Subject: Robot vacuum with a mop, sold online

Hello,

We sell home appliances through our web shop and want our own robot vacuum cleaner with a drag mop, for flats with hard floors, rugs and pets. We plan 100,000 a year. Most of our returns come from brushes jammed with hair, scratched furniture and parcel damage.

It should pass under furniture with 90 mm of clearance, turn round in a 400 mm gap and weigh under 3 kg. It must cross 8 mm door sills when vacuuming, stay off stairs and leave no marks on furniture. We want at least 0.25 m/s.

Economy mode is rated at 16 W and two hours on hard floor. At full power we need 1,300 Pa of suction and 40 minutes. It should hold 0.35 litres of dust. One filling of water should wipe for 45 minutes, and a parked robot must not leave a puddle.

It charges on our existing dock, which gives 19 V at 0.6 A and sends an infrared beacon. Its two sprung contacts are 66.6 mm apart and sit 46 mm behind the robot's foremost point. They meet the underside 11.2 mm above the floor, with plus on the robot's left. A full charge may take seven hours.

Owners must be able to empty it, clean the filter and clear hair without tools, and change the battery with a screwdriver. It must start by hand as well as from a phone. It must travel with its power truly off, and the packed carton must survive 80 cm drops. IEC 60335-2-2 applies to the robot and UN 38.3 to the battery.

The maker is a plastics moulder with a hand assembly line. It has no paint shop, and its people place parts and drive screws but do no fitting or adjusting by feel.

Please send us your proposal.

Kind regards,
Product management

The designer's answer:

**What the floor and the parcel ask**

At the 3 kg limit the robot weighs 29 N. With three quarters of that on two drive wheels, each carries 11 N. A wheel of 34 mm radius climbing an 8 mm sill needs 11 N × √(34² − 26²) mm = 0.24 N m. That sizes the drive. The other hard cases are a jammed brush, a full-speed bump and a carton drop.

**Round, low and without a turret**

The axle lies 14 mm behind the centre of a 325 mm round body. The foremost point, on the buffer strip, is 164.5 mm ahead of the centre, so the robot turns in 2 × (164.5 + 14) = 357 mm. A square nose of the same width could reach only √(200² − 162.5²) = 117 mm ahead of the axle before its corners touch in a 400 mm gap. The battery and the caster ahead of it need 160 mm. Round wins.

The body is 80 mm high. A laser turret of 15 to 20 mm would break the 90 mm limit, so the robot steers by gyroscope and wheel encoders and drives in lanes. It maps less exactly.

The bin fills the rear. The battery sits 102 mm ahead of the axle to balance it, and a caster carries the nose.

**Wheels that follow the floor**

Fixed wheels would lose grip when the belly rides on a sill. Each wheel therefore sits on a 56.1 mm arm that drops 25°, or 24 mm. The motor lies on the arm's pivot, so it only turns as the wheel drops. A spring stretched 19 mm at 0.53 N/mm pulls with 10 N on a 34 mm lever, which gives 6 N at the tyre. That is less than the wheel's load, so the body normally rests on its stops. At full drop only about 1.5 N remains, plus the arm's weight.

Three spur stages, 12:48, 13:52 and 12:42, give 56:1. The motor's 4,800 rpm becomes 86 rpm, or 0.3 m/s. Its 5 W is 0.01 N m, or 0.56 N m at the wheel before losses. The current limit holds the wheel to 0.4 N m. The last teeth then carry 0.4/0.0168 = 24 N over 4.8 mm at module 0.8, about 19 MPa with a form factor of 0.33. A 688 ball bearing carries the wheel side of the axle, in a glass-filled PA6 case.

**Brushes that owners can free**

The roller turns at 1,200 rpm through 8:1. An estimated 0.05 N m on carpet is 6.3 W, against a 10 W motor. A jam is capped at 0.2 N m. That puts 26 N on the 13-tooth acetal pinion, or 32 MPa over its 4 mm mesh, the highest tooth stress in the robot. The controller therefore stops the roller after half a second at that limit.

The deck floats 4 mm upward under a light spring. Its guard is 5.5 mm above the floor, with a 16° nose that starts at 10 mm. The guard snaps off by hand, and the roller then slides off its drive and comes out. The caster's axle also pulls out by hand.

Two side brushes turn at 170 rpm through 30:1. An estimated 0.03 N m is 0.5 W, against 1.5 W motors. Their hubs clear the floor by 8.2 mm. A screw would hold each hub but call for a tool whenever hair winds up, so two snap arms on the hub grip notches in its shaft instead. The arms are 1.3 mm thick and bend 0.4 mm over a length of 5.1 mm, a strain of 1.5 × 1.3 × 0.4/5.1² = 3%, which polypropylene stands again and again. An estimated 15 N pulls the hub off.

**One air joint, with the blower in the bin**

A blower in the chassis would need a second air seal each time the bin goes in. Placed in the bin, it needs only one, at the mouth, plus two electrical contacts. Air passes a rubber flap, mesh, foam and pleated filter, then leaves through 180 rear holes. Their narrowest area, about 630 mm², is twice the blower's 287 mm² outlet. A rubber bellows joins the floating deck to the fixed hood, so no seal rubs.

The price is that the bin may be brushed but not rinsed. The blower also sits under a welded cover, so it is replaced with the tub.

**Furniture and stairs**

The bumper floats on two springs that push with 1.4 N at rest and 2.9 N after its 4 mm travel. A blow on a flank swings it 1.3° about the far pin. The near striker, 76 mm away, moves 1.7 mm, and the switch needs 1.1 mm. In a straight push, 2.9 mm of travel is left after that. Stopping from 0.3 m/s within it would take 16 m/s², which the tyres cannot give. From 0.1 m/s it takes 1.7 m/s². Five infrared boards therefore slow the robot before contact, and a rubber strip takes the hits on furniture they miss. The force of such a hit on the bumper's tongues remains to be calculated.

Three cliff sensors look down. The front one is 30 mm ahead of the caster roller, which leaves 0.1 s at full speed. None looks behind, so the controller lets the robot reverse only over floor it has just crossed.

**Water without a puddle**

A pump would need a wet or electrical coupling to a removable tank. Three felt wicks need neither. The tank holds about 85 ml and is airtight except for a valve that opens at 500 Pa. The water's 5.3 mm head is only 52 Pa, so water leaves only as the cloth draws it. At an estimated 1.5 ml a minute, a filling lasts 57 minutes.

**Moulds, metal and bought parts**

At 100,000 a year, moulds suit nearly every plastic piece. Shells are ABS in their final colour, because there is no paint shop. Walls are mostly 2 to 3 mm with 0.6° of draft. Slides form the bumper's recesses, the openings of the bin and the notches in the side brushes' shafts. Plastic gears alternate acetal and PA6, so that unlike plastics run together. Motor pinions are brass, hobbed and pressed on knurled shafts. Contacts are stamped, gaskets are die-cut, and bellows and strip are pressed rubber. Motors, blower, battery, bearings, switches and screws are bought.

**Power and leads**

Economy mode takes 5.3 W for the blower, 3 for the wheels, 4.5 for the roller, 1.5 for the side brushes and 1.5 for logic, 15.8 W in all. The 14.4 V, 2.6 Ah pack holds 37 Wh, of which about 34 Wh can be used, or 2.1 hours. Full suction takes 45 W, or 45 minutes. All drives at their limits draw 6.2 A, below the 8 A fuse. A rocker underneath cuts off drives and logic for shipping.

Leads plug into the edges of the main board, with slack at the arm and deck pivots. The blower's leads run in clips round the bin bay.

**Assembly and care**

Gearboxes, wheels, roller, bin and tank are built on side lines. Nothing is adjusted by feel, but the pressed, glued and welded joints need jigs with stops, which have still to be made. Contacts, sensors, caster, side drives, deck, wheel arms, sensor rail and main board then go into the chassis from above or below. The bin goes in, six screws close the top, and the bumper follows with its retaining strip. Its two middle screws stand in line with the tongues that take a knock. Battery, roller, guard, side brushes and mop go on from below. Two screws open the battery hatch.

**Check against the email**

- Volume of 100,000 a year: moulds suit it.
- 90 mm clearance: met, 80 mm.
- 400 mm gap: met, 357 mm; the side bristles reach further but bend.
- Under 3 kg: estimated at 2.5 kg, to be weighed.
- 8 mm sills: torque is met, 0.24 N m against the limit of 0.4 N m. Grip isn't shown: with both tyres at the edge it takes a friction of 21.9/26 = 0.84, so the tread's compound must be chosen for that and the crossing is to be tested. The foot of the guard's sloping nose lifts only to 7.6 mm, so the last 0.4 mm must lift the body unless the deck's stops are moved to allow 6°, and the side brushes' hubs clear the sill by only 0.2 mm. It applies without the mop, whose tank hangs 3 mm above the floor.
- 0.25 m/s: met, 0.3 m/s.
- 16 W and two hours; 40 minutes at full power: 15.8 W, 2.1 hours and 45 minutes by calculation, to be tested.
- 1,300 Pa: the blower is rated at 1,500 Pa; suction at the floor is to be tested.
- 0.35 litres of dust: the space holds about 0.4; how full it gets before dust blocks the flap or the filter is to be tested.
- 45 minutes of wiping, no puddle: to be tested.
- Stairs and furniture marks: to be tested, with dark furniture and reversing as the weak cases.
- Dock contacts: met, 66.6 mm apart, 46 mm behind the foremost point and 11.2 mm up, with plus on the left. Beacon: the controller has inputs for it, but the receivers on the infrared boards are yet to be chosen.
- Seven-hour charge: 2.6 Ah/0.49 A = 5.3 hours plus the taper, to be tested. With logic it takes 16.8 V × 0.49 A + 1.5 W = 9.7 W before losses, of the dock's 11.4 W.
- Hair without tools: met; the roller, the caster's axle and the side brushes come off by hand. A test must show that the brushes' hubs stay on over rugs and sills.
- Emptying and filter without tools, battery by screwdriver, start by button: met, by a finger latch and two snap hooks, two hatch screws and a key on top.
- Power off in transit: open. The charger stays wired to the pack, so its standby draw must be worked out or the rocker moved between them.
- Start from a phone: missed so far; the main board's Wi-Fi module and gyroscope are yet to be chosen, and the model shows the board bare.
- Carton drops, IEC 60335-2-2 and UN 38.3: to be tested. The carton and its cushions aren't in the model yet and must be designed first.

design.py (build123d, millimetres) builds the pieces and their assembly, and ends with product, the parts list, where each made piece names the folder of its shop programs. Its other words: bodies: what moves as one, the first standing still; joins: how the copies of a body hold; joints: a tree, each at 0 in the pose drawn; stops: copies that meet at the end of a range; couples: gears, screws, belts and cables; followers: pushed along until they touch; rolls: how it runs on the floor; springs: their two ends; cables: drawn only; order: each copy with the way it comes from, and how far; show: about six seconds of the product at work; along: threaded on before the wire is fixed; slings: cloth or cord fast to two bodies; bends: pressed aside as the other moves; limbs: a latch, tab or flap that bends as part of its piece; yearly: how many are made in a year; spec: the ratings, loads, sizes and flows of such a product; drives: what moves each axis. Part 1 of 4:

FILE: design.py
"""Robot vacuum cleaner with a drag mop. It drives toward -x; its left side is -y."""

from collections import namedtuple
from math import acos, atan2, cos, degrees, hypot, pi, radians, sin, sqrt, tan

from build123d import *


CUT, KEEP = Mode.SUBTRACT, Mode.INTERSECT
SIDES = (-1, 1)  # left, right
DRAFT = 0.6
SLOPE = tan(radians(DRAFT))
SHUT_OFF = 3  # the draft of edges along which a mould's cavity shuts on its core
WALL, LEAD_IN, GATE_SINK = 2, 0.4, 0.6
CORNER, ROOT = 1, 0.5  # inside radii, between walls and at the root of a rib; an outside corner has one wall more
POCKET_R = 1.5  # a pocket's corners at its mouth; the draft takes them down toward CORNER

# Outer skin
RADIUS, HEIGHT, SKIRT_Z = 162.5, 80, 25
TOP_RADIUS = 161.9
DISC_R, DISC_Z, ROOF_TOP, ROOF_Z = 141, 79.5, 77.5, 75.3
RIM = [(TOP_RADIUS, 79.4), (161.3, HEIGHT), (159.6, HEIGHT), (155.5, 78.5, 150, 78.8)]  # raised lip and dish
BODY_END, BUMPER_END, LIP_R, LEDGE_R, LEDGE_Z = 4, -3, 146, 150.3, (73.8, 75.9)
END_WALL = [(155, SKIRT_Z), (151.6, ROOF_Z + 0.5)]  # the inner edge of the walls that close the skirt's ends
LIP, GROOVE_Z = [(LIP_R + 0.4, 79.3), (LIP_R, 78.9)], 78.2  # the rim's inner edge, and the floor of the groove between it and the disc
WINDOW_Z, WINDOW_ARC, WINDOW_T = (37.5, 67), 82.5, 2
BUFFER_Z, BUFFER_ARC = (27, 34), 83
BUTTON_X, BUTTON_SIZE, BUTTON_TRAVEL, BUTTON_PLAY = -103, (23, 31, 8), 0.3, 0.3
FACE_R, FACE_HALF, FACE_TOP, WING_X = 162.2, 127, 75, 99  # a flat at WING_X blunts the wings' hidden edges
VENT_Z, VENT_RISE, VENT_FIRST, VENT_STEP, VENT_COLUMNS = 50.6, 4.35, 9.2, 1.62, 18
VENT_D, VENT_DRAFT, DIMPLE = (2.1, 2.4, 2.6, 2.4, 2.1), 3, (1.5, 0.3)  # a dimple is cut by a ball: radius, depth
POCKET_HALF, POCKET_Z, LATCH_TOP, LATCH_TRAVEL = 22, (39, 64), 48.5, 2.2

# Thread-forming screws of 2.9 and 2.2: boss, pilot and clear hole
BOSS, PILOT, CLEAR = 6.2, 2.3, 3.3
SMALL_BOSS, SMALL_PILOT, SMALL_CLEAR = 4.6, 1.7, 2.6

# Chassis
BELLY_Z, FLOOR_Z, FLAT_R, DISH_R, FRONT_R = 11.5, 14, 146, 159.8, 154
FEATURE_BASE, CHASSIS_GATE, SCAR_ROOM = FLOOR_Z - 0.5, (-60.5, -3), 10  # SCAR_ROOM: the width of the channel under the bin's sprue
TOWERS = [(x, s * y) for x, y in ((-112, 76), (14, 149.5), (80, 112)) for s in SIDES]
TOWER_Z, TOWER_SEAT, TOWER_CUP = 60, 57.8, 2
RIB_T, RIB_TOP = 1.5, 20.5
RIBS = [((-103, 42.5), (-111, 71.5)), ((-75, 42.5), (-75, 78)), ((-107.5, 76), (-48, 76)), ((-56, 76), (-56, 98.5)), ((59.5, 118.5), (75.5, 113.2)),
        ((80, 107.5), (80, 95))]
DISC_PEGS = [(-60, -95), (-60, 95), (105, 30)]
BATTERY_X, BATTERY_SIZE, BATTERY_ROOF, HATCH_Y = -87.6, (37, 70, 37), 53.5, 46.2
BOARD_AT, BOARD_SIZE, BOARD_T = (-83, 0, 59), (66, 124), 1.6
BOARD_HOLES = [(x, s * 35) for x in (-18, 9) for s in SIDES]
BUTTON_BOARD_Z, BUTTON_BOARD_SIZE, BUTTON_HOLE_Y = 67.4, (26, 52), 21
BUTTON_SOCKET_Y, EYE_SOCKET_X, CLIFF_SOCKET_X, CLIFF_EYE_Y = -11, -4.2, -1.4, 3.1
SOCKETS = {  # the main board's edge and the place along it; those of wheels, brushes and sensors are mirrored on the left
    "nose eye": ("front", 0), "button": ("front", 11.5), "dock": ("front", -11.5), "bump": ("front", 21), "nose cliff": ("front", 32),
    "front eye": ("front", 44),
    "side eye": ("right", -19), "side brush": ("right", -4), "drop": ("right", 5), "side cliff": ("right", 14.5),
    "wheel": ("rear", 52), "roller": ("rear", 37), "battery": ("rear", 20), "master": ("rear", 4), "blower": ("rear", -37),
}
ROCKER_AT, ROCKER_Z = (-52, -22), 16.9
FINGER_WELLS = [ROCKER_AT, (ROCKER_AT[0], 35)]  # the brush guard is pulled off by its nose from these
PLUG_AT, PLUG_SIZE, PLUG_Z = (BATTERY_X - 2, 37.9), (12, 5), (39, 44, 57)  # the battery's connector: plug's foot, socket's mouth and top
PADS, PAD_SIZE, PAD_HOLE_Y, PAD_SEAT, PAD_T = [(-118.5, s * 33.3) for s in SIDES], 14, 10.6, 18.5, 0.4
CLIFFS = [(-150.5, 0), (-69, -124), (-69, 124)]  # 30 ahead of the caster's roller; ahead and outside of each tyre, clear of the brush's arms
CLIFF_SEAT, CLIFF_POD_Z, CLIFF_SIZE, CLIFF_HOLE_Y, CLIFF_T = 19.6, 14.5, (9, 26), 10, 1
HOLDER_SIZE, HOLDER_FLANGE, HOLDER_DEPTH, HOLDER_LIP, CHAMBER = (6.6, 13.6), 1.2, 7.2, 1.2, (4.2, 5)
BAY_X, BAY_Y, BAY_TOPS, GUARD_RIB_Y = (56, 76, 110.6), (93.3, 95.9), (74, 51), (104.8, 107)
SPIGOT_D, SPIGOT_HEIGHT, SPIGOT_DRAFT = 4.6, 1.4, 10
LOOM_X, LOOM_Y, LOOM_TOP, LOOM_LOW, CLIP_SLOT = -16, 124.5, 69, 37, 1.4  # the way of the blower's leads, round the bin bay

# Bumper and sensor rail
BUMPER_TRAVEL, BUMPER_YAW, YAW_TRAVEL, BUMPER_IN = 4, 1.3, 1, 159.3
STRIP_Z, STRIP_R, STRIP_SCREW_R = 27, 154.8, 157.4
STRIP_ANGLES = (-76, -54, -12.5, 12.5, 54, 76)  # the middle screws stand in line with the tongues, which take a knock
TONGUE_Y, TONGUE_PIN_X, SIDE_TONGUE_X, SIDE_TONGUE_Y, SIDE_FLOAT = 34, -139.5, -20, 144.6, 3
RAIL_Z, RAIL_R, RAIL_ARC = 40, (127, 150.5), 59
RAIL_SCREWS = [(x, s * y) for x, y in ((-131, 13.5), (-110.5, 98.5)) for s in SIDES]
EYE_ANGLES, EYE_R, EYE_Z, EYE_SIZE, EYE_HOLE = (-52, -26, 0, 26, 52), 141, 47, (16, 24), (-4, 8.5)
BUMP_SPRING_Y, BUMP_SPRING_Z, BUMP_SPRING_X = 23, 45.1, (-155.5, -137)
BUMP_SWITCH_Y, STRIKER_X, STRIKER_GAP = 42, -150.5, 0.3
SWITCH_SIZE, SWITCH_HOLE, SWITCH_REACH, SWITCH_TRAVEL = (9, 12.8, 5.8), (-5, 4.2), 5, 4
SWITCH_SPARE = 0.6  # plunger travel that is left when the arm is on its stop

# Gears as (module, teeth, profile shift), and their cases
BACKLASH = 0.06
PINION = (0.5, 12, 0.35)
FIRST_WHEEL, FIRST_PINION = (0.5, 48, -0.35), (0.6, 13, 0.35)
SECOND_WHEEL, SECOND_PINION = (0.6, 52, -0.35), (0.8, 12, 0.35)
AXLE_WHEEL = (0.8, 42, -0.35)
SIDE_WHEEL, SIDE_PINION = (0.5, 60, -0.35), (0.5, 10, 0.35)
IDLER, ROLLER_WHEEL = (0.6, 38, -0.35), (0.6, 26, 0.35)
PIN_D, PIN_HOLE, PINION_Z, PINION_LENGTH = 2, 1.98, 0.6, 5
PLATE, CASE_WALL, CASE_DEPTH, SIDE_DEPTH = 2.4, 1.8, 11.4, 9.4
PIN_SEAT, COVER_SEAT = 1.3, 2  # together they take the longest pin that ISO 2338 allows

# Motor frames
Motor = namedtuple("Motor", "can length boss shaft knurl grip bore screw pitch holes")  # grip: the knurl's length; bore: the pinion's
WHEEL_MOTOR = Motor(24.4, 31, 6.4, 2, 2.02, 2.5, 2, 3, 0.5, 17)  # 370 frame, two M3
SIDE_MOTOR = Motor(24.4, 18, 6.4, 2, 2.02, 2.5, 2, 2, 0.4, 17)  # 320 frame, two M2
ROLLER_MOTOR = Motor(27.7, 38, 10, 2.3, 2.38, 4, 2.36, 2.5, 0.45, 16)  # 385 frame, two M2.5


def centres(*pairs):
    """How far each shaft of a straight spur train lies from the motor."""
    out = [0]
    for a, b in pairs:
        out.append(out[-1] + a[0] * (a[1] + b[1]) / 2)
    return out[1:]


WHEEL_TRAIN = centres((PINION, FIRST_WHEEL), (FIRST_PINION, SECOND_WHEEL), (SECOND_PINION, AXLE_WHEEL))
SIDE_TRAIN = centres((PINION, SIDE_WHEEL), (SIDE_PINION, SIDE_WHEEL))
ROLLER_TRAIN = centres((PINION, FIRST_WHEEL), (FIRST_PINION, IDLER), (IDLER, ROLLER_WHEEL))

# Drive wheels
AXLE_X, TYRE_R, RIM_R, TYRE_Z, TREADS = 14, 34, 29, (-21.7, -3.7), 24
ARM, ARM_Y, ARM_DROP = WHEEL_TRAIN[-1], 122.7, 25
PIVOT_X = AXLE_X - ARM
WHEEL_CASE_R, WHEEL_EARS = (17, 20), [(14, -20.4), (14, 20.4), (ARM + 22.7, 0)]
BEARING, BEARING_Z, HUB_WEB_Z = (8, 10.6, 16, 5), -6.4, -15.2  # 688: bore, inner ring, outside, width
WELL_OUT = [(-62, 97.5), (52.5, 97.5), (52.5, 141.4), (-55, 141.4), (-62, 138)]
WELL_IN = [(-60, 99.5), (50.5, 99.5), (50.5, 139.4), (-54.5, 139.4), (-60, 136.8)]
HOUSING_TOP, HOUSING_TAB, HOUSING_SCREWS = 60, 3.2, [(-20, 92.5), (-2, 146.4), (57.5, 119)]
LUG_HALF, LUG_REACH, SPRING_Y, ANCHOR_X = 2.5, 34, 131.9, 24
FIN_X, FIN_REACH, DROP_SWITCH_Y = (-7.6, -5.2), 33, 121.3

# Caster and side brushes
CASTER_X, CASTER_TRAIL, CASTER_R, CASTER_ROOF = -126.3, 6, 9, 27
CASTER_AXLE, AXLE_THROAT, AXLE_SLIT, AXLE_SLIT_TOP = 18, 1.7, (-0.75, 0.25), 17  # the slit's sides, from the axle
STEM_D, STEM_Z, STEM_LENGTH, STEM_KNURL, STEM_GROOVE = 4, 19.5, 19, 7, (3.2, 16.7, 0.7)
BRUSH_X, BRUSH_Y, BRUSH_REACH = -87, 101, 74
BRUSH_Z, BRUSH_WELL, BRUSH_ROOF = 11.9, 35, 16.8  # the shaft's end, and the well in which the hub turns
BRUSH_ARM, SOCKET_Z, SOCKET_D, SOCKET_DEPTH, BRUSH_DROOP = 16, -1.5, 2.7, 9, 20  # a tuft's socket aims it 10 below the floor
BRUSH_ANGLES = {-1: 186, 1: 138}
SIDE_Z, SIDE_CASE_R, SIDE_EARS = 33.8, (17, 18.2), [(22.5, -20.5), (22.5, 20.5)]

# Brush deck
ROLLER_X, ROLLER_R, ROLLER_Y, ROLLER_LENGTH, CORE_R, FLANGE_R = -6, 19, -76, 140, 10, 11.1
TUFT_D, TUFT_ROOT, TUFT_TIP = 2.5, 7, 19.4  # the tips reach past the floor, and bend on it
TUFTS = [(8.5 + 8.8 * i + 3 * row, 120 * row + 8 * abs(i - 6.5) - 24) for row in range(3) for i in range(14)]  # along, round
DECK_PIVOT, DECK_ARMS, DECK_LIFT, STRAP_Y, STRAP_Z = (-52, 30), (-52, 8), 5, 11.5, 32.7
DECK_Z, DECK_X, DECK_Y, DECK_REAR, DECK_LEAN = 7.5, (-28.7, 16.7), (-78.7, 66.5), 23.3, 26
ROLLER_CASE_R, ROLLER_EARS = (17, 12.2), [(29.5, -16.9), (29.5, 16.9), (-19.7, 0)]
GUARD_HOOKS, HOOK_Z = [(-1, -30), (-1, 30), (1, -54), (1, 54)], 21
DECK_TOP, DECK_SPRING_AT, DECK_PAD_Z = 54, (-5, -25), (38, 9.5)
GUARD_NOSE, GUARD_HEEL, GUARD_Y, GUARD_REAR = (-44.5, 10), -29, (-83.2, 66.2), 21  # the nose is a ramp of 16 degrees
MOUTH_HALF, MOUTH_Z, MOUTH_R = 34, (35, 48), 4
ROLLER_BEARING_Z = CASE_DEPTH - 0.7

# Brush well: a coaming on the chassis and a hood over it
COAMING_Z, HOOD_TOP, HOOD_WALL, HOOD_TAB = 26, 68, 1.8, 2.6
HOOD_X, HOOD_HALF, HOOD_CORNER, HOOD_SCREWS = (-35, 25.4), 88.8, 7.4, [(-39.5, -3), (17, -93), (17, 93)]
DUCT_X, DUCT_HALF, DUCT_TOP = 37, 45, 61.5  # the hood's bulge round the bellows
CUFF, FOLD = 1, 3.4  # the bellows' cuffs are so thick, and its folds so deep

# Bin
TUB = [(26, -93), (114, -93), (134, -60), (134, 60), (114, 93), (26, 93)]
TUB_Z, TUB_WALL, TUB_R, TUB_RIM, LID_Z, TUB_GATE = 14.1, 2.2, 3.7, 71.6, 73, (78, -5)
RECESS_X, RECESS_HALF, RECESS_TOP = DUCT_X + 2.6, DUCT_HALF + 1, DUCT_TOP + 0.8
DIVIDER_X, JAMB_X, FILTER_X, FILTER_Y = (67.6, 70.4), (81.6, 84.4), (86.5, 97.6), (12, 90.4)  # the dirt's side holds 0.4 l
FILTER_SILL, BLOWER_COVER_Z, LID_END = 24, TUB_RIM - WALL, 102
HINGE_X, HINGE_Y, LID_SWING = 22, 87, 120
LID_HOOK, LID_HOOK_Z, LID_HOOK_FLEX, LID_HOOK_HALF, LID_HOOK_TAIL = (90, 94.9), 60, 5, 6, 7
FLAP_Z, FLAP_T, FLAP_SWING = (32.5, 50, 54.5), 0.5, 70  # lower edge, fold, upper edge
FACE_SCREW_Y, FACE_SCREW_Z, EAR_X = 101, (35, 66), (111.6, 114.6)
BLOWER_AT, BLOWER_EARS, BLOWER_EAR_R, BLOWER_Z = (101, -28), (65, 120, 270), 35, 30
OUTLET_Y, OUTLET_Z, LEAD_NOTCH_X, LEAD_NOTCH = (-55.5, -35), (32, 46), 105.2, (2.4, 2.8)
SLEEVE_LENGTH, GROMMET_SQUEEZE = 3.6, 0.2
CATCH_X, CATCH_HALF, LATCH_SPRING_X, LATCH_LAP = (134.55, 137.7), 8, 146, 1.8
LEAF_AT, LEAF_T, LEAF_WIDTH, LEAF_BEND_R = (98, FACE_SCREW_Y, 24), 0.4, 6, 1.2
LEAF_RUNS, LEAF_BENDS, LEAF_PRELOAD = (8.35, 4, 20, 3.5), (90, -20, 40), 8
TAG_SIZE, TAG_T = (9, 26, 4), 0.4  # width, length, hole from the top
TERMINAL_T, TERMINAL_REACH, TERMINAL_HEIGHT = 0.5, 4.6, 6

# Mop
TANK_X, TANK_HALF, TANK_R, TANK_Z, TANK_WALL = 30, 96, 135, (3, 9.8), 1.5
TANK_HOOK, TANK_HOOK_Z, FILLER, WICKS = (68, 103), 24, (92, 50), [(62, y) for y in (-55, 0, 55)]
WICK_D, VALVE_D = 4, 3
TAB_UNDERSIDE = [(107.3, TANK_Z[1]), (111.3, 5), (119, 5)]


# ---- Outlines and drafted features


def polar(r, angle):
    return r * cos(radians(angle)), r * sin(radians(angle))


def skin(z):
    """The side wall's radius at a height."""
    return RADIUS - (RADIUS - TOP_RADIUS) * (z - SKIRT_Z) / (RIM[0][1] - SKIRT_Z)


def outline(points, r=0):
    """A face through (x, y) corners; (mid x, mid y, x, y) is reached by an arc."""
    edges = []
    for a, b in zip(points, points[1:] + points[:1]):
        edges.append(Edge.make_three_point_arc(a[-2:], b[:2], b[2:]) if len(b) == 4 else Edge.make_line(a[-2:], b))
    face = Face(Wire(edges))
    return face.fillet_2d(r, face.vertices()) if r else face


def rect(x0, x1, y0, y1, r=0):
    return outline([(x0, y0), (x1, y0), (x1, y1), (x0, y1)], r)


def oblong(length, width, r=0):
    return rect(-length / 2, length / 2, -width / 2, width / 2, r)


def hull(r0, r1, length):
    """Two circles on the x axis and their tangents."""
    a = degrees(acos((r0 - r1) / length))
    (x0, y0), (x1, y1) = polar(r0, a), polar(r1, a)
    return outline([(x0, y0), (-r0, 0, x0, -y0), (length + x1, -y1), (length + r1, 0, length + x1, y1)])


def grown(face, by):
    return Face(face.outer_wire().offset_2d(by, kind=Kind.INTERSECTION))


def paired(solid, both):
    return Compound([solid, solid.mirror(Plane.XZ)]) if both else solid


def along(axis, *levels):
    """The sketch plane and levels of a feature that runs along X (y, z), Y (x, z) or Z (x, y)."""
    return {"X": Plane.YZ, "Y": Plane.XZ, "Z": Plane.XY}[axis], *(-v if axis == "Y" else v for v in levels)


def prism(face, start, end, draft=DRAFT, axis="Z"):
    plane, start, end = along(axis, start, end)
    solid = Solid.extrude(face.translate((0, 0, start)), (0, 0, end - start))
    if draft:
        sides = [f for f in solid.faces() if abs(f.normal_at().Z) < 0.5]
        solid = solid.draft(sides, Plane((0, 0, start), z_dir=(0, 0, end - start)), draft)
    return plane.location * solid


def rounded(solid, r, end=-1):
    """The solid with the edges round its top face, or its bottom face (0), rounded."""
    return solid.fillet(r, solid.faces().sort_by(Axis.Z)[end].edges())


def inside_corners(solid):
    """The sharp inside edges of a solid."""
    normals, found = {}, ShapeList()
    for face in solid.faces():
        for edge in face.edges():
            normal = face.normal_at(edge @ 0.5)
            if edge in normals and normal.cross(normals[edge]).dot(edge % 0.5) < -0.2:
                found.append(edge)
            normals[edge] = normal
    return found


def revolved(profile, arc=None):
    face = outline(profile).rotate(Axis.X, 90)
    return Solid.revolve(face.rotate(Axis.Z, arc[0]), arc[1] - arc[0], Axis.Z) if arc else Solid.revolve(face, 360, Axis.Z)


class Pad(BasePartObject):
    """An outline extruded from start to end, narrowing by the draft. both: on the left and on the right."""

    def __init__(self, face, start, end, mode=Mode.ADD, draft=DRAFT, axis="Z", both=False):
        super().__init__(paired(prism(face, start, end, draft, axis), both), mode=mode)


class Boss(BasePartObject):
    """A round boss or cored hole of diameter d at start, narrowing toward end."""

    def __init__(self, d, start, end, mode=Mode.ADD, draft=DRAFT, axis="Z", at=(0, 0), both=False):
        plane, start, end = along(axis, start, end)
        seat = Plane(plane.from_local_coords((*at, start)), z_dir=plane.z_dir * (end - start))
        height = abs(end - start)
        solid = Solid.make_cone(d / 2, d / 2 - height * tan(radians(draft)), height, seat) if draft else Solid.make_cylinder(d / 2, height, seat)
        super().__init__(paired(solid, both), mode=mode)


class Rod(Boss):
    """A true cylinder: a journal, a seat or a short hole."""

    def __init__(self, d, start, end, mode=Mode.ADD, **where):
        super().__init__(d, start, end, mode, draft=0, **where)


class Block(Pad):
    """An extrusion without draft."""

    def __init__(self, face, start, end, mode=Mode.ADD, **where):
        super().__init__(face, start, end, mode, draft=0, **where)


class Turned(BasePartObject):
    """A profile of (r, z) revolved about Z, all round or over an arc."""

    def __init__(self, profile, mode=Mode.ADD, arc=None):
        super().__init__(revolved(profile, arc), mode=mode)


class LeadIn(Boss):
    """A chamfer at the mouth of a bore of diameter d; inward is the way into the bore along z."""

    def __init__(self, d, mouth, inward, **where):
        super().__init__(d + 2 * LEAD_IN, mouth, mouth + 2 * LEAD_IN * inward, CUT, draft=45, **where)


def barb(catch, square):
    """A barb's underside, from its tip to the arm."""
    return [(-0.6, catch), (0.3, catch)] if square else [(-0.6, catch + 0.8), (0.3, catch - 0.1)]


def flanks(catch, half):
    """A snap arm, and the window under its barb, narrow toward the barb."""
    return prism(oblong(12, 2 * half + 0.3), catch - 16, catch + 8, SHUT_OFF)


class Hook(BasePartObject):
    """A snap arm on +x of its catch face; the barb reaches 0.6 over the catch at the given height. It lets go on a 45 degree ramp, or, with a
    tail, is square and holds until a finger bends it aside."""

    def __init__(self, base, catch, half=4, tail=0):
        end = catch + (tail or 3.6)
        tip = [(0.3, end), (0.25, catch + 3.6)] if tail else [(0.6, end)]
        profile = [(0.3, base), (1.85, base), (1.55, end), *tip, (-0.6, catch + 1.2), *barb(catch, tail)]
        super().__init__(prism(outline(profile), -half - 1, half + 1, 0, "Y") & flanks(catch, half))


def hook_window(under, catch, half=4, square=False):
    """The steel that rises through the base to form a barb's underside."""
    blade = outline([(0.3 + SLOPE * (catch - under), under), *barb(catch, square)[::-1], (-1.5, under)])
    return prism(blade, -half - 1, half + 1, 0, "Y") & flanks(catch, half)


class Clip(BasePartObject):
    """A forked rib into which a lead that runs along x is pressed, at the given height."""

    def __init__(self, base, height, half=2.3):
        fork = prism(oblong(2, 2 * half), base, height + 2) - prism(oblong(4, CLIP_SLOT + 0.06), height + 2, height - CLIP_SLOT / 2)
        super().__init__(fork)


def teeth(gear, gap_first=False):
    """An involute wheel's outline, with a tooth on +x, or a gap."""
    m, z, shift = gear
    pitch, alpha = m * z / 2, radians(20)
    base, tip, root = pitch * cos(alpha), pitch + m * (1 + shift), pitch - m * (1.25 - shift)
    low = max(base, root)

    def half(r):
        a = acos(base / r)
        return degrees((m * (pi / 2 + 2 * shift * tan(alpha)) - BACKLASH) / (2 * pitch) + tan(alpha) - alpha - tan(a) + a)

    middle, points = (low + tip) / 2, []
    for k in range(z):
        a = 360 / z * (k + gap_first / 2)
        rising = [polar(low, a - half(low)), (*polar(middle, a - half(middle)), *polar(tip, a - half(tip)))]
        falling = [polar(tip, a + half(tip)), (*polar(middle, a + half(middle)), *polar(low, a + half(low)))]
        points += [polar(root, a - half(low)), *rising, *falling, polar(root, a + half(low))] if low > root + 0.05 else rising + falling
    return outline(points)


def flats(d, across):
    """A shaft's section with two flats."""
    x, y = sqrt(d * d - across * across) / 2, across / 2
    return outline([(-x, y), (-d / 2, 0, -x, -y), (x, -y), (d / 2, 0, x, y)])


def slot(width, travel):
    r, x = width / 2, travel / 2
    return outline([(-x, r), (-x - r, 0, -x, -r), (x, -r), (x + r, 0, x, r)])


def hexagon(across):
    return outline([polar(across / sqrt(3), 60 * k) for k in range(6)])


def mouth(by=0):
    """The section of the dirt's way from deck to bin, in y and z."""
    return rect(-MOUTH_HALF - by, MOUTH_HALF + by, MOUTH_Z[0] - by, MOUTH_Z[1] + by, MOUTH_R + by)


def radial(x, y, z=0):
    """A place whose x axis points away from the robot's centre."""
    return Location((x, y, z), (0, 0, degrees(atan2(y, x))))


def ahead(r, angle, z=0):
    """A radial place at an angle from the nose."""
    return radial(*polar(r, 180 + angle), z)


# ---- Shells


def bay():
    """The opening in the rear wall that the bin's face fills; its jambs open to the rear."""
    half = FACE_HALF + 0.9
    jamb = [(x, half + (x - sqrt(RADIUS**2 - half**2)) * tan(radians(SHUT_OFF))) for x in (90, 190)]
    return prism(outline([*((x, -y) for x, y in jamb), *jamb[::-1]]), SKIRT_Z - 1, ROOF_Z)


def behind_gap():
    return prism(rect(BODY_END, 180, -180, 180), SKIRT_Z - 1, HEIGHT + 1)


def make_top_shell():
    inner = RADIUS - 2.2
    with BuildPart() as shell:
        Turned([(DISC_R + 0.4, ROOF_Z), (skin(ROOF_Z) - 2.2, ROOF_Z), (inner, SKIRT_Z), (RADIUS, SKIRT_Z), *RIM, *LIP, (LIP_R - 0.1, GROOVE_Z),
                (DISC_R + 0.4, GROOVE_Z)], arc=(-90, 90))
        add(behind_gap(), mode=KEEP)
        # Walls close the skirt's ends
        ends = prism(outline([(BODY_END - 1, SKIRT_Z), (BODY_END + 2, SKIRT_Z), (BODY_END + 2.6, ROOF_Z + 0.5), (BODY_END - 1, ROOF_Z + 0.5)]), 150,
                     170, 0, "Y") & behind_gap()
        ends = ends & revolved([END_WALL[0], (inner + 1, SKIRT_Z), (inner + 0.4, ROOF_Z + 0.5), END_WALL[1]])
        add([ends, ends.mirror(Plane.XZ)])
        fillet(inside_corners(shell.part).filter_by_position(Axis.X, BODY_END + 2, RADIUS).filter_by_position(Axis.Z, SKIRT_Z, ROOF_Z + 0.1), CORNER)
        add(bay(), mode=CUT)
        # The roof under the disc, and the ledge under the bumper's lip
        Rod(2 * DISC_R + 0.8, ROOF_Z, ROOF_TOP)
        Turned([(139, LEDGE_Z[0]), (LEDGE_R, LEDGE_Z[0]), (LEDGE_R, LEDGE_Z[1]), (139, LEDGE_Z[1])], arc=(87.5, 272.5))
        with Locations(*TOWERS):
            Boss(BOSS + 0.3, ROOF_Z + 0.1, TOWER_Z)
            Boss(PILOT, TOWER_Z, ROOF_Z - 0.2, CUT)
        with Locations(*[(BUTTON_X, s * BUTTON_HOLE_Y) for s in SIDES]):
            Boss(SMALL_BOSS, ROOF_Z, BUTTON_BOARD_Z + BOARD_T)
            Rod(SMALL_PILOT, BUTTON_BOARD_Z + BOARD_T, ROOF_Z + 0.5, CUT)
        # Stiffening ribs; the last one closes the bin bay over the hood
        with Locations((-75, 0), (-35, 0)):
            Block(oblong(1.3, 200), ROOF_Z, ROOF_Z - 2.5)
        Pad(oblong(1.4, 193).translate((5, 0)), ROOF_Z, HOOD_TOP + 0.4)
        with Locations(*[(-35, y) for y in (-100, -50, 0, 50, 100)]):
            Block(oblong(81.1, 1.3), ROOF_Z, ROOF_Z - 2.5)
        Block(oblong(*(v + 0.5 for v in BUTTON_SIZE)).translate((BUTTON_X, 0)), ROOF_Z, ROOF_TOP, CUT)
        Block(rect(CATCH_X[0] - 1, CATCH_X[1] - 0.1, -CATCH_HALF - 0.6, CATCH_HALF + 0.6), ROOF_Z, ROOF_TOP, CUT)
        with Locations(*DISC_PEGS):
            Rod(3.6, ROOF_Z, ROOF_TOP, CUT)
    return shell.part


def make_top_disc():
    with BuildPart() as disc:
        Rod(2 * DISC_R, ROOF_TOP, DISC_Z)
        chamfer(disc.edges().group_by(Axis.Z)[-1], 0.5)
        Block(oblong(*(v + 0.7 for v in BUTTON_SIZE)).translate((BUTTON_X, 0)), ROOF_TOP, DISC_Z, CUT)
        with Locations(*DISC_PEGS):
            Boss(3, ROOF_TOP, ROOF_TOP - 1.6, draft=10)
    return disc.part


def make_button():
    """A hollow key; its top is z = 0."""
    length, width, r = BUTTON_SIZE
    flange = ROOF_Z - DISC_Z - BUTTON_PLAY
    with BuildPart() as key:
        Pad(oblong(length, width, r), flange, 0)
        chamfer(key.edges().group_by(Axis.Z)[-1], 0.4)
        Block(oblong(length + 3.5, width + 3.5, r + 1.7), flange, flange - 1.3)
        Pad(oblong(length - 3, width - 3, r - 1.5), flange - 1.3, -1.6, CUT)
        Boss(3, -1.6, BUTTON_BOARD_Z + BOARD_T + 4.3 - DISC_Z)
    return key.part


def band(profile, z0, z1, arc):
    """A strip round the nose with half-round ends."""
    r, z = (z1 - z0) / 2 + 0.05, (z0 + z1) / 2
    end = arc - degrees(r / RADIUS)
    horns = outline([(0, z + r), (r, z, 0, z - r), (0, z - r - 2), (r + 12, z - r - 2), (r + 12, z + r + 2), (0, z + r + 2)])
    cutter = prism(horns, 140, 175, 0, "X").rotate(Axis.Z, 180 + end)
    return revolved(profile, (179 - arc, 181 + arc)) - [cutter, cutter.mirror(Plane.XZ)]


def bumper_room():
    room = revolved([(0, SKIRT_Z - 1), (BUMPER_IN, SKIRT_Z - 1), (BUMPER_IN - 0.55, 76), (LIP_R, 76.5), (0, 76.5)])
    return room.fillet(ROOT, room.edges().filter_by(GeomType.CIRCLE).sort_by(Axis.Z)[1:2])


def behind_bumper():
    return prism(rect(BUMPER_END - 0.6, 180, -180, 180), SKIRT_Z - 1, HEIGHT + 1)


STRIP_BOSS = outline([(3, 2.3), (0, 2.3), (-2.3, 0, 0, -2.3), (3, -2.3)])
STRIP_BOSS_TOP = STRIP_Z + 6.3


def apertures():
    """The infrared boards look through these, behind the window"""
    return [prism(rect(*(BUMPER_IN * sin(radians(angle + s * 4.7)) for s in SIDES), 44, 60, 3), -165, -75, axis="X") for angle in EYE_ANGLES]


def make_bumper():
    (w0, w1), (b0, b1) = WINDOW_Z, BUFFER_Z
    with BuildPart() as bumper:
        Turned([(LIP_R, SKIRT_Z), (RADIUS, SKIRT_Z), *RIM, *LIP], arc=(90, 270))
        add([bumper_room(), behind_bumper()], mode=CUT)
        add(band([(skin(w0) - WINDOW_T + 0.02, w0 - 0.15), (166, w0 - 0.7), (166, w1 + 0.7), (skin(w1) - WINDOW_T + 0.02, w1 + 0.15)], w0 - 0.25,
                 w1 + 0.25, WINDOW_ARC + 0.1), mode=CUT)
        add(band([(RADIUS - 1, b0), (166, b0 - 0.5), (166, b1 + 0.5), (RADIUS - 1, b1)], b0 - 0.1, b1 + 0.1, BUFFER_ARC + 0.05), mode=CUT)
        add(apertures(), mode=CUT)
        # Bosses for the retaining strip, spring pockets and strikers
        sloped = revolved([(154, STRIP_Z), (161, STRIP_Z), (161, STRIP_BOSS_TOP + 0.7), (154, STRIP_BOSS_TOP)])
        for angle in STRIP_ANGLES:
            add((ahead(STRIP_SCREW_R, angle) * prism(STRIP_BOSS, STRIP_BOSS_TOP + 1, STRIP_Z)) & sloped)
        with Locations(*[ahead(STRIP_SCREW_R, a) for a in STRIP_ANGLES]):
            Boss(SMALL_PILOT + 0.05, STRIP_Z, STRIP_Z + 5.3, CUT)
        seat, root, top = BUMP_SPRING_X[0], BUMPER_IN + 0.3, 76.4
        for y in (BUMP_SPRING_Y - 4.2, BUMP_SPRING_Y + 4.2):
            Pad(rect(-sqrt(root**2 - y * y), seat + 2.2, y - 1, y + 1), top, BUMP_SPRING_Z - 3.5, both=True)
        Pad(rect(-158, seat + 0.3, BUMP_SPRING_Y - 1, BUMP_SPRING_Y + 1), top, BUMP_SPRING_Z - 3.5, both=True)
        y0, y1, tip = BUMP_SWITCH_Y - 1.5, BUMP_SWITCH_Y + 1.5, STRIKER_X + 0.33
        Pad(outline([(-sqrt(root**2 - y0**2), y0), (tip, y0), (tip, y1), (-sqrt(root**2 - y1**2), y1)]), top, RAIL_Z + 2.6, both=True)
    return bumper.part


def make_window():
    z0, z1 = WINDOW_Z
    with BuildPart() as pane:
        add(band([(skin(z0) - WINDOW_T + 0.1, z0), (skin(z0 - 0.1), z0 - 0.1), (skin(z1 + 0.1), z1 + 0.1), (skin(z1) - WINDOW_T + 0.1, z1)],
                 z0 - 0.05, z1 + 0.05, WINDOW_ARC))
    return pane.part


def make_buffer_strip():
    z0, z1 = BUFFER_Z
    with BuildPart() as strip:
        add(band([(RADIUS - 1, z0), (RADIUS + 0.6, z0), (RADIUS + 2, (z0 + z1) / 2, RADIUS + 0.6, z1), (RADIUS - 1, z1)], z0, z1, BUFFER_ARC))
    return strip.part


def make_retaining_strip():
    with BuildPart() as strip:
        Turned([(STRIP_R, SKIRT_Z), (BUMPER_IN - 0.2, SKIRT_Z), (BUMPER_IN - 0.2, STRIP_Z), (STRIP_R, STRIP_Z)], arc=(94, 266))
        # The ends of the front tongues are the stops, and the side tongues end the yaw
        for plan in (rect(-153.2, TONGUE_PIN_X + 4.7, TONGUE_Y - 5, TONGUE_Y + 5, 1), rect(SIDE_TONGUE_X - 4, SIDE_TONGUE_X + 4, SIDE_TONGUE_Y, 155.5, 1)):
            add(paired(rounded(prism(plan, SKIRT_Z, STRIP_Z, 0), ROOT), True))
        for arc in ((107, 120), (240, 253)):  # room to swing past the wheel wells
            Turned([(150, SKIRT_Z), (STRIP_R + 0.9, SKIRT_Z), (STRIP_R + 0.9, STRIP_Z), (150, STRIP_Z)], CUT, arc=arc)
        Rod(4, STRIP_Z, STRIP_Z + 2.5, at=(TONGUE_PIN_X, TONGUE_Y), both=True)
        with Locations(*[ahead(STRIP_SCREW_R, a) for a in STRIP_ANGLES]):
            Block(outline([(3, 1.3), (0, 1.3), (-1.3, 0, 0, -1.3), (3, -1.3)]), SKIRT_Z, STRIP_Z, CUT)
    return strip.part


# ---- Chassis


def under_dish():
    return revolved([(0, -20), (260, -20), (260, SKIRT_Z), (DISH_R, SKIRT_Z), (FLAT_R, BELLY_Z), (0, BELLY_Z)])


def dish():
    """The chassis's floor and the inside of its sloping rim."""
    with BuildPart() as plate:
        Turned([(0, BELLY_Z), (DISH_R, BELLY_Z), (DISH_R, 26.8), (158.2, 26.8), (145.2, FLOOR_Z), (0, FLOOR_Z)])
        fillet(inside_corners(plate.part), WALL)
    return plate.part


def under_bumper():
    return revolved([(FRONT_R, 18), (165, 18), (165, 30), (FRONT_R - 12 * tan(radians(SHUT_OFF)), 30)], (87.4, 272.6))


def tongue_guides():
    """Blocks over the slots in which the bumper's tongues run."""
    tops = (rect(-144.2, -128.8, TONGUE_Y - 7.4, TONGUE_Y + 7.4), rect(SIDE_TONGUE_X - 8.8, SIDE_TONGUE_X + 11.3, 141, 151.3))
    return [guide for top in tops for guide in paired(prism(top, STRIP_Z + 2.2, FEATURE_BASE, -SHUT_OFF), True).solids()]


def tongue_slots():
    x, y = SIDE_TONGUE_X, SIDE_TONGUE_Y - SIDE_FLOAT
    side = outline([(x - 7, y), (x + 9.5, y), (x + 9.5, 148), (x + 13, 148), (x + 13, 165), (x - 10.5, 165), (x - 10.5, 148), (x - 7, 148)], CORNER)
    plans = (rect(-165, -130.6, TONGUE_Y - 5.6, TONGUE_Y + 5.6, CORNER), side)
    return [cut for plan in plans for cut in paired(rounded(prism(plan, BELLY_Z - 1, STRIP_Z + 0.2), ROOT), True).solids()]


def chassis_hollows():
    """Wells, pockets and screw towers that open downward."""
    (x0, y0), *rest = WELL_IN
    under = BELLY_Z - 1
    with BuildPart() as hollows:
        Boss(BRUSH_WELL, under, BRUSH_ROOF, at=(BRUSH_X, BRUSH_Y), both=True)
        with Locations(*FINGER_WELLS):
            Pad(oblong(17, 23, 1), under, ROCKER_Z)
        fillet(hollows.edges().filter_by_position(Axis.Z, BRUSH_ROOF - 0.1, ROCKER_Z + 0.1), ROOT)
        add(rounded(prism(oblong(38.4, 82.4, POCKET_R).translate((BATTERY_X, 0)), under, BATTERY_ROOF - 2.2), CORNER))
        Boss(34.6, under, CASTER_ROOF, at=(CASTER_X, 0))
        fillet(hollows.edges().filter_by_position(Axis.Z, CASTER_ROOF - 0.1, CASTER_ROOF + 0.1), CORNER)
        Pad(outline([(-27, y0), *rest, (x0, 120), (-27, 120)], POCKET_R), TYRE_R, under, draft=-DRAFT, both=True)
        with Locations(*TOWERS):
            Boss(7.6, under, TOWER_SEAT)
    return hollows.part


SADDLES = [(24.6, 96, 102), (25.4, 116, 122), (8.2, 137, 144)]  # under the wheel motor's tail and nose and the cover's trunnion: diameter, from, to


def saddle(d, y0, y1):
    return Solid.make_cylinder(d / 2, y1 - y0, Plane((PIVOT_X, y0, TYRE_R), z_dir=(0, 1, 0)))


CLIFF_PLACES = [Location(at, 180) for at in CLIFFS]
CLIFF_HOLES = [(0, s * CLIFF_HOLE_Y) for s in SIDES]
CLIFF_POD = oblong(CLIFF_SIZE[0] + 1.4, CLIFF_SIZE[1] + 0.6, 4)


def over_cliff_pods():
    """The room of the cliff sensors' flanges and boards, where they cut into the dish."""
    return [place * prism(oblong(CLIFF_SIZE[0] + 0.6, CLIFF_SIZE[1] + 0.8, 1), CLIFF_SEAT, 24, -DRAFT) for place in CLIFF_PLACES]


def hood_outline(inset=0):
    """The brush well without its bulge; the front corners clear the wheel motors' encoders."""
    (x0, x1), y, c = HOOD_X, HOOD_HALF, HOOD_CORNER
    shape = outline([(x0, c - y), (x0 + c, -y), (x1, -y), (x1, y), (x0 + c, y), (x0, y - c)])
    return grown(shape, -inset) if inset else shape


def duct_outline(inset=0):
    return rect(HOOD_X[1] - 5, DUCT_X - inset, inset - DUCT_HALF, DUCT_HALF - inset)


def make_chassis():
    base = FEATURE_BASE
    pivot_x, pivot_z = DECK_PIVOT
    with BuildPart() as chassis:
        add(dish())
        # Coaming of the brush well; its rear wall is the bin's stop
        Pad(hood_outline(-0.15), base, COAMING_Z)
        Pad(duct_outline(-0.15), base, COAMING_Z)
        Pad(rect(HOOD_X[1] - HOOD_WALL, TUB[0][0] - 0.05, -98, 98), FLOOR_Z, COAMING_Z)
        Pad(hood_outline(HOOD_WALL), BELLY_Z - 1, COAMING_Z + 1, CUT, draft=-DRAFT)
        Pad(duct_outline(HOOD_WALL), FLOOR_Z, COAMING_Z + 1, CUT, draft=-DRAFT)
        # Wheel wells, battery pocket, wells of caster, brushes and master switch, and screw towers
        Pad(outline(WELL_OUT, POCKET_R + WALL), TYRE_R, base, draft=-DRAFT, both=True)
        add(rounded(prism(oblong(42.6, 86.8, POCKET_R + 2.2).translate((BATTERY_X, 0)), base, BATTERY_ROOF), CORNER + 1))
        Boss(38.6, base, CASTER_ROOF + WALL, at=(CASTER_X, 0))
        Boss(BRUSH_WELL + 2 * WALL, base, BRUSH_ROOF + WALL, at=(BRUSH_X, BRUSH_Y), both=True)
        with Locations(*FINGER_WELLS):
            Pad(oblong(21, 27, 3), base, ROCKER_Z + WALL)
        with Locations(*TOWERS):
            Boss(11.4, base, TOWER_Z + TOWER_CUP)
        # Side walls of the bin bay, stepped down under the lid's hooks
        Pad(rect(BAY_X[0], BAY_X[1], *BAY_Y), base, BAY_TOPS[0], both=True)
        Pad(rect(BAY_X[0] + 2, BAY_X[2], *BAY_Y, 0.6), base, BAY_TOPS[1], both=True)
        fillet(inside_corners(chassis.part), CORNER)
        # Floor ribs, guides of the bumper's tongues, catches of the tank, and cheeks and stops of the brush deck
        for (x0, y0), (x1, y1) in RIBS:
            Pad(rect(0, hypot(x1 - x0, y1 - y0), -RIB_T / 2, RIB_T / 2).moved(Location((x0, y0), degrees(atan2(y1 - y0, x1 - x0)))), base, RIB_TOP,
                both=True)
        add(tongue_guides())
        Pad(rect(TANK_HOOK[0] - 6, TANK_HOOK[0] + 6, TANK_HOOK[1] - 2.4, TANK_HOOK[1] + 0.1), base, TANK_HOOK_Z, both=True)
        tail_z = pivot_z - 11 * sin(radians(DECK_LIFT)) - 1.5 * cos(radians(DECK_LIFT))
        with Locations(*[(pivot_x, y + s * 5.7) for y in DECK_ARMS for s in SIDES]):
            Pad(oblong(11, 3), base, STRAP_Z)
        with Locations(*[(pivot_x, y) for y in DECK_ARMS]):
            Pad(rect(12.5, 14.7, -4, 4), base, pivot_z - 1.5)
            Pad(rect(-12, -9.6, -4, 4), base, tail_z)
        # A guard rib and the end of the bay's wall keep fingers from bending each contact leaf
        Pad(rect(LEAF_AT[0], BAY_X[2], *GUARD_RIB_Y), base, BAY_TOPS[1], both=True)
        fillet(inside_corners(chassis.part), ROOT)
        with Locations(*TOWERS):
            Boss(BOSS + 1.6, TOWER_Z + TOWER_CUP, TOWER_Z, CUT, draft=17)  # centres the shell's boss
        # The floor's edges, with room for the deck and its gearbox
        Block(outline([(110, -93.7), (134, -53), (134, 53), (110, 93.7), (170, 93.7), (170, -93.7)]), BELLY_Z, BAY_TOPS[1], CUT)
        Block(rect(DECK_REAR - 2, DECK_REAR + 3.5, 3.2 - DUCT_HALF, DUCT_HALF - 3.2), BELLY_Z, FLOOR_Z, CUT)
        Pad(rect(-36.3, HOOD_X[0] + HOOD_CORNER + 1, 57.5, HOOD_HALF - HOOD_WALL - 0.2), BELLY_Z - 1, COAMING_Z + 1, CUT, draft=-DRAFT)
        add(under_bumper(), mode=CUT)
        # A forked rib carries and aligns each contact leaf
        x, y, z = LEAF_AT
        Pad(rect(x + 1.8, x + 3.4, 95, y + 4.5), base, z + 1.2, both=True)
        with Locations(*[(x - 12, s * y) for s in SIDES]):
            Clip(base, LOOM_LOW, half=3)
        Block(rect(x, x + 4, y - LEAF_WIDTH / 2 - 0.1, y + LEAF_WIDTH / 2 + 0.1), z, z + 2, CUT, both=True)
        # Seats of the brush deck's trunnions
        with Locations(*[(pivot_x, y) for y in DECK_ARMS]):
            Block(outline([(2.65, STRAP_Z + 1), (-2.65, STRAP_Z + 1), (-2.6, pivot_z), (0, pivot_z - 2.6, 2.6, pivot_z)]), -8, 8, CUT, axis="Y")
        # Screw bosses: (places, foot, top, boss, pilot)
        roof = CASTER_ROOF + WALL
        bosses = [
            ([(x, s * y) for x, y in HOUSING_SCREWS for s in SIDES], 16, TYRE_R, BOSS, PILOT),
            ([(pivot_x, y + s * STRAP_Y) for y in DECK_ARMS for s in SIDES], FLOOR_Z, STRAP_Z, BOSS, PILOT),
            ([(BRUSH_X + v, s * (BRUSH_Y - SIDE_TRAIN[-1] + u)) for u, v in SIDE_EARS for s in SIDES], 13.2, SIDE_Z - SIDE_DEPTH - PLATE,
             BOSS, PILOT),
            (RAIL_SCREWS[:2], roof, RAIL_Z, BOSS, PILOT),
            (RAIL_SCREWS[2:], 18, RAIL_Z, BOSS, PILOT),
            ([(BOARD_AT[0] + x, y) for x, y in BOARD_HOLES], BATTERY_ROOF - 0.5, BOARD_AT[2], SMALL_BOSS, SMALL_PILOT),
            ([(x, y + s * PAD_HOLE_Y) for x, y in PADS for s in SIDES], BELLY_Z, PAD_SEAT, SMALL_BOSS, SMALL_PILOT),
            (HOOD_SCREWS, 16, COAMING_Z, BOSS, PILOT),
            ([(LEAF_AT[0], s * LEAF_AT[1]) for s in SIDES], FLOOR_Z, LEAF_AT[2], SMALL_BOSS, SMALL_PILOT),
        ]
        with BuildPart():
            for places, foot, top, d, pilot in bosses:
                with Locations(*places):
                    Boss(d, top, roof if foot == roof else max(base, foot - 5), draft=-DRAFT)
            for x, y in (HOUSING_SCREWS[0], HOOD_SCREWS[2]):  # webs that tie the nearest bosses to the coaming
                Pad(rect(x - 2, x + 2, HOOD_HALF - 0.6, y - 1.6), base, COAMING_Z - 0.5, both=True)
            for at in HOUSING_SCREWS[:2]:  # spigots that set each wheel housing over its saddles
                Boss(SPIGOT_D, TYRE_R, TYRE_R + SPIGOT_HEIGHT, draft=SPIGOT_DRAFT, at=at, both=True)
            Boss(BOSS, base, 21.5, at=(BATTERY_X, HATCH_Y), both=True)
            Boss(8.2, roof, STEM_Z + STEM_GROOVE[1] - 0.2, at=(CASTER_X, 0))
        add(under_dish(), mode=CUT)
        add([chassis_hollows(), *tongue_slots()], mode=CUT)
        # Pods of the cliff sensors, drafted up and down from the dish
        below = under_dish().translate((0, 0, 0.6))
        add([place * prism(CLIFF_POD, base, CLIFF_SEAT) - below for place in CLIFF_PLACES])
        add([(place * prism(CLIFF_POD, CLIFF_SEAT, CLIFF_POD_Z)) & below for place in CLIFF_PLACES])
        add(over_cliff_pods(), mode=CUT)
        # Motor bays and the saddles of the wheel arms
        add(paired(rounded(prism(rect(WELL_IN[0][0], -29, WELL_IN[0][1], 118, POCKET_R), TYRE_R, FLOOR_Z), CORNER, 0), True), mode=CUT)
        add([paired(saddle(*sizes), True) for sizes in SADDLES], mode=CUT)
        # Holes and slots; the tall bosses are cored from below
        with BuildPart(mode=CUT):
            for places, foot, top, _, pilot in bosses:
                with Locations(*places):
                    Boss(pilot, top, max(foot, top - 9), draft=DRAFT * (top - foot > 7))
                    if top - foot > 11:
                        Boss(3.4, top - 8.9, BELLY_Z - 1, draft=-DRAFT)
            for at in HOUSING_SCREWS[:2]:
                Rod(PILOT, TYRE_R, TYRE_R + SPIGOT_HEIGHT, at=at, both=True)
            with Locations(*TOWERS):
                Rod(CLEAR, TOWER_SEAT, TOWER_Z)
            with Locations(*PADS):
                Block(oblong(PAD_SIZE + 0.8, PAD_SIZE + 0.8), BELLY_Z, FLOOR_Z)
            with Locations(*CLIFF_PLACES):
                Pad(oblong(*(v + 0.3 for v in HOLDER_SIZE), 0.6), CLIFF_SEAT, BELLY_Z - 1)
                with Locations(*CLIFF_HOLES):
                    Boss(SMALL_PILOT + 0.05, CLIFF_SEAT, BELLY_Z - 1)
            Boss(PILOT, BELLY_Z, 20.2, at=(BATTERY_X, HATCH_Y), both=True)
            Rod(STEM_D + 0.2, CASTER_ROOF, RAIL_Z, at=(CASTER_X, 0))
            Rod(11.6, BRUSH_ROOF, BRUSH_ROOF + WALL, at=(BRUSH_X, BRUSH_Y), both=True)
            Rod(15, BELLY_Z, FLOOR_Z, at=FILLER)
            Block(slot(SCAR_ROOM, 80).translate((TUB_GATE[0] + 38, TUB_GATE[1])), FLOOR_Z - GATE_SINK, FLOOR_Z)  # the bin's sprue scar runs in this
            Block(oblong(12.9, 19.2).translate(ROCKER_AT), ROCKER_Z, ROCKER_Z + WALL)  # rocker switch cut-out, 19.2 x 12.9
            Block(oblong(*(v + 0.1 for v in PLUG_SIZE)).translate(PLUG_AT), BATTERY_ROOF - 2.2 - CORNER, BATTERY_ROOF)
            Block(rect(TONGUE_PIN_X - 2, TONGUE_PIN_X + 2.4 + BUMPER_TRAVEL, TONGUE_Y - 2.25, TONGUE_Y + 2.25, 1), STRIP_Z, STRIP_Z + 3, both=True)
            Block(rect(TANK_HOOK[0] - 4.4, TANK_HOOK[0] + 4.4, TANK_HOOK[1] + 0.1, TANK_HOOK[1] + 3.2), BELLY_Z, FLOOR_Z, both=True)
    return chassis.part

def make_battery_hatch():
    with BuildPart() as hatch:
        Block(oblong(44, 2 * HATCH_Y + 10, 5), -WALL, 0)
        chamfer(hatch.edges().group_by(Axis.Z)[0], 0.8)
        Pad(rect(-15, 15, BATTERY_SIZE[1] / 2 + 0.2, BATTERY_SIZE[1] / 2 + 1.6), 0, 4, both=True)  # ribs that locate the pack
        Rod(CLEAR, -WALL, 0, CUT, at=(0, HATCH_Y), both=True)
        Boss(5.5, -WALL, -0.5, CUT, draft=45, at=(0, HATCH_Y), both=True)
    return hatch.part


def switch_holes(place):
    """Where a lying switch has its screw and its peg."""
    return [(place * Pos(SWITCH_HOLE[0], s * SWITCH_HOLE[1])).position for s in SIDES]


BUMP_SWITCHES = [Location((STRIKER_X + SWITCH_REACH + STRIKER_GAP, s * BUMP_SWITCH_Y, RAIL_Z + WALL), (0, 0, 180)) for s in SIDES]
EYES = [ahead(EYE_R, a, EYE_Z) for a in EYE_ANGLES]


def spring_key_window():
    x = BUMP_SPRING_X[1]
    return prism(rect(x - 4.4, x, BUMP_SPRING_Y - 1.7, BUMP_SPRING_Y + 1.7), RAIL_Z - 1, BUMP_SPRING_Z - 1.5, 0)


def make_sensor_rail():
    (r0, r1), top, seat = RAIL_R, RAIL_Z + WALL, BUMP_SPRING_X[1]
    with BuildPart() as rail:
        Turned([(r0, RAIL_Z), (r1, RAIL_Z), (r1, top), (r0, top)], arc=(180 - RAIL_ARC, 180 + RAIL_ARC))
        Rod(8, RAIL_Z, top, at=RAIL_SCREWS[3], both=True)
        Block(outline([(-12, 6.3), (-12, -6.3), (0, -6.3), (6.3, 0, 0, 6.3)]).moved(radial(*TOWERS[1])), RAIL_Z, top, CUT, both=True)
        with Locations(*RAIL_SCREWS):
            Rod(CLEAR, RAIL_Z, top, CUT)
        x, y = EYE_HOLE
        with Locations(*EYES):
            with Locations((x, -y), (x, y)):
                Boss(SMALL_BOSS, 0, top - EYE_Z, draft=-DRAFT)
            Boss(SMALL_PILOT + 0.05, 0, -5.8, CUT, at=(x, -y))
            Boss(2, RAIL_Z - EYE_Z, -1.5, CUT, at=(x, y))
            Rod(2.1, 0, 2, at=(x, y))
        # Spring seats, each with a key that stands in the spring's end
        Pad(rect(seat - 0.03, seat + WALL, BUMP_SPRING_Y - 4, BUMP_SPRING_Y + 4), top, BUMP_SPRING_Z + 4, both=True)
        Block(rect(seat - 4, seat + 1, BUMP_SPRING_Y - 1.5, BUMP_SPRING_Y + 1.5), BUMP_SPRING_Z - 1.5, BUMP_SPRING_Z + 1.5, both=True)
        add(paired(spring_key_window(), True), mode=CUT)
        for place in BUMP_SWITCHES:
            screw, peg = switch_holes(place)
            with Locations(screw):
                Boss(SMALL_BOSS, -1, -9)
                Boss(SMALL_PILOT + 0.05, 0, -8, CUT)
            with Locations(peg):
                Rod(2.1, 0, 3)
    return rail.part


def make_cliff_holder():
    """Opaque. Emitter and receiver each have a tube and a pane of their own, and the screws clamp the wall between them to the board, at z = 0."""
    with BuildPart() as holder:
        Block(oblong(*CLIFF_SIZE, 2), 0, -HOLDER_FLANGE)
        Pad(oblong(*HOLDER_SIZE, 0.6), -HOLDER_FLANGE, -HOLDER_DEPTH)
        with Locations((0, -CLIFF_EYE_Y), (0, CLIFF_EYE_Y)):
            Pad(oblong(*CHAMBER), 0, HOLDER_LIP - HOLDER_DEPTH, CUT)
            Block(oblong(*(v - 1.4 for v in CHAMBER), 0.5), 0, -HOLDER_DEPTH, CUT)
        with Locations(*CLIFF_HOLES):
            Rod(SMALL_CLEAR, 0, -HOLDER_FLANGE, CUT)
    return holder.part


def make_cliff_window():
    """A pane of infrared-passing sheet."""
    with BuildPart() as pane:
        Block(oblong(*(v - 0.3 for v in CHAMBER), 0.5), 0, 0.5)
    return pane.part


def strip_profile(runs, bends, r, t, start=(0, 0)):
    """The side view of a bent strip: flats joined by bends of inner radius r; a positive bend turns up."""
    (x, z), heading, low, high = start, 0, [], []

    def side(x, z, heading, off):
        return x - off * sin(radians(heading)), z + off * cos(radians(heading))

    low.append(side(x, z, 0, 0))
    high.append(side(x, z, 0, t))
    for run, bend in zip(runs, (*bends, 0)):
        x, z = x + run * cos(radians(heading)), z + run * sin(radians(heading))
        low.append(side(x, z, heading, 0))
        high.append(side(x, z, heading, t))
        if bend:
            off = r + t if bend > 0 else -r
            cx, cz = side(x, z, heading, off)
            low.append((*side(cx, cz, heading + bend / 2, -off), *side(cx, cz, heading + bend, -off)))
            high[-1] = (*side(cx, cz, heading + bend / 2, t - off), *high[-1])
            high.append(side(cx, cz, heading + bend, t - off))
            heading += bend
            x, z = low[-1][2:]
    return outline(low + high[::-1])


PAD_BEND_R = 0.4
PAD_RUNS = (5.7, PAD_SEAT - BELLY_Z + 0.3 - PAD_T - 2 * PAD_BEND_R, PAD_SIZE - 2 * (PAD_T + PAD_BEND_R))  # flange, leg, crown


def make_charging_pad():
    """A hat section along x; the crown's outside is z = 0."""
    flange, leg, crown = PAD_RUNS
    start = (-crown / 2 - PAD_T - 2 * PAD_BEND_R - flange, leg + PAD_T + 2 * PAD_BEND_R)
    with BuildPart() as pad:
        Block(strip_profile((flange, leg, crown, leg, flange), (-90, 90, 90, -90), PAD_BEND_R, PAD_T, start), -PAD_SIZE / 2, PAD_SIZE / 2, axis="Y")
        with Locations((-PAD_HOLE_Y, 0), (PAD_HOLE_Y, 0)):
            Rod(SMALL_CLEAR, 0, 10, CUT)
    return pad.part


def make_contact_leaf():
    with BuildPart() as leaf:
        Block(strip_profile(LEAF_RUNS, LEAF_BENDS, LEAF_BEND_R, LEAF_T, (-3.5, 0)), -LEAF_WIDTH / 2, LEAF_WIDTH / 2, axis="Y")
        Rod(SMALL_CLEAR, 0, LEAF_T, CUT)
    return leaf.part


def make_bin_contact():
    width, length, hole = TAG_SIZE
    with BuildPart() as tag:
        Block(rect(-width / 2, width / 2, hole - length, hole, 1), 0, TAG_T)
        Rod(CLEAR, 0, TAG_T, CUT)
    return tag.part


# ---- Caster


def make_caster_fork():
    """The axle snaps into blind slots from below, so that the roller pulls out to be freed of hair."""
    plate, r, throat = CASTER_ROOF - 3.5, PIN_D / 2 + 0.02, AXLE_THROAT / 2
    neck = CASTER_R - sqrt(r * r - throat**2)
    with BuildPart() as fork:
        Rod(30.4, plate, plate + 2.2)
        Rod(8, plate + 2.2, CASTER_ROOF)
        Pad(outline([(10.4, 10.8), (-4, 10.8), (-14.8, 0, -4, -10.8), (10.4, -10.8)]), plate, 3)
        Pad(outline([(13, 7.6), (-4, 7.6), (-12.2, 0, -4, -7.6), (13, -7.6)]), 3, plate, CUT)
        Block(outline([(-16, 13.4), (-16, 2), (0, 2)]), -12, 12, CUT, axis="Y")  # skid that climbs a 10 mm sill
        Boss(8, plate, STEM_Z)
        Rod(STEM_D - 0.08, STEM_Z, CASTER_ROOF, CUT)
        keyhole = outline([(-1.6, 2), (1.6, 2), (throat, neck), (0, CASTER_R + r, -throat, neck)]).translate((CASTER_TRAIL, 0))
        add(prism(keyhole, -12, 12, 0, "Y") & prism(oblong(30, CASTER_AXLE + 0.8), 2, CASTER_R + 2), mode=CUT)
        # A slit frees the rear of each cheek as a snap arm; the floor presses the axle into the arm's half of the seat
        (x0, x1), top, flare = AXLE_SLIT, AXLE_SLIT_TOP, SLOPE * (AXLE_SLIT_TOP - 2)
        slit = outline([(x0 - flare, 2), (x1 + flare, 2), (x1, top), ((x0 + x1) / 2, top + (x1 - x0) / 2, x0, top)])
        Block(slit.translate((CASTER_TRAIL, 0)), -12, 12, CUT, axis="Y")
    return fork.part


def make_caster_roller():
    with BuildPart() as roller:
        Turned([(1.1, -7), (3, -7), (3.2, -1.2), (5.4, -1.2), (5.6, -6.8), (7.6, -6.8), (CASTER_R, 0, 7.6, 6.8), (5.6, 6.8), (5.4, 1.2), (3.2, 1.2),
                (3, 7), (1.1, 7)])
    return roller.part


def make_caster_stem():
    """Knurled over its lower end; the groove takes a DIN 6799 3.2 clip."""
    d, z, width = STEM_GROOVE
    with BuildPart() as stem:
        Rod(STEM_D, 0, STEM_LENGTH)
        chamfer(stem.edges().filter_by(GeomType.CIRCLE), 0.3)
        Turned([(d / 2, z), (STEM_D, z), (STEM_D, z + width), (d / 2, z + width)], CUT)
    return stem.part


# ---- Gearboxes: x runs from the motor to the output, z = 0 is the case's floor, the motor stands on -z


def ear_outline(root=3.2):
    return outline([(-root, 3.3), (-root, -3.3), (0, -3.3), (3.3, 0, 0, 3.3)])


def ear_place(ear, train):
    """An ear points away from the line of the shafts."""
    x, y = ear
    return Location(ear, degrees(atan2(y, x - min(max(x, 0), train[-1]))))
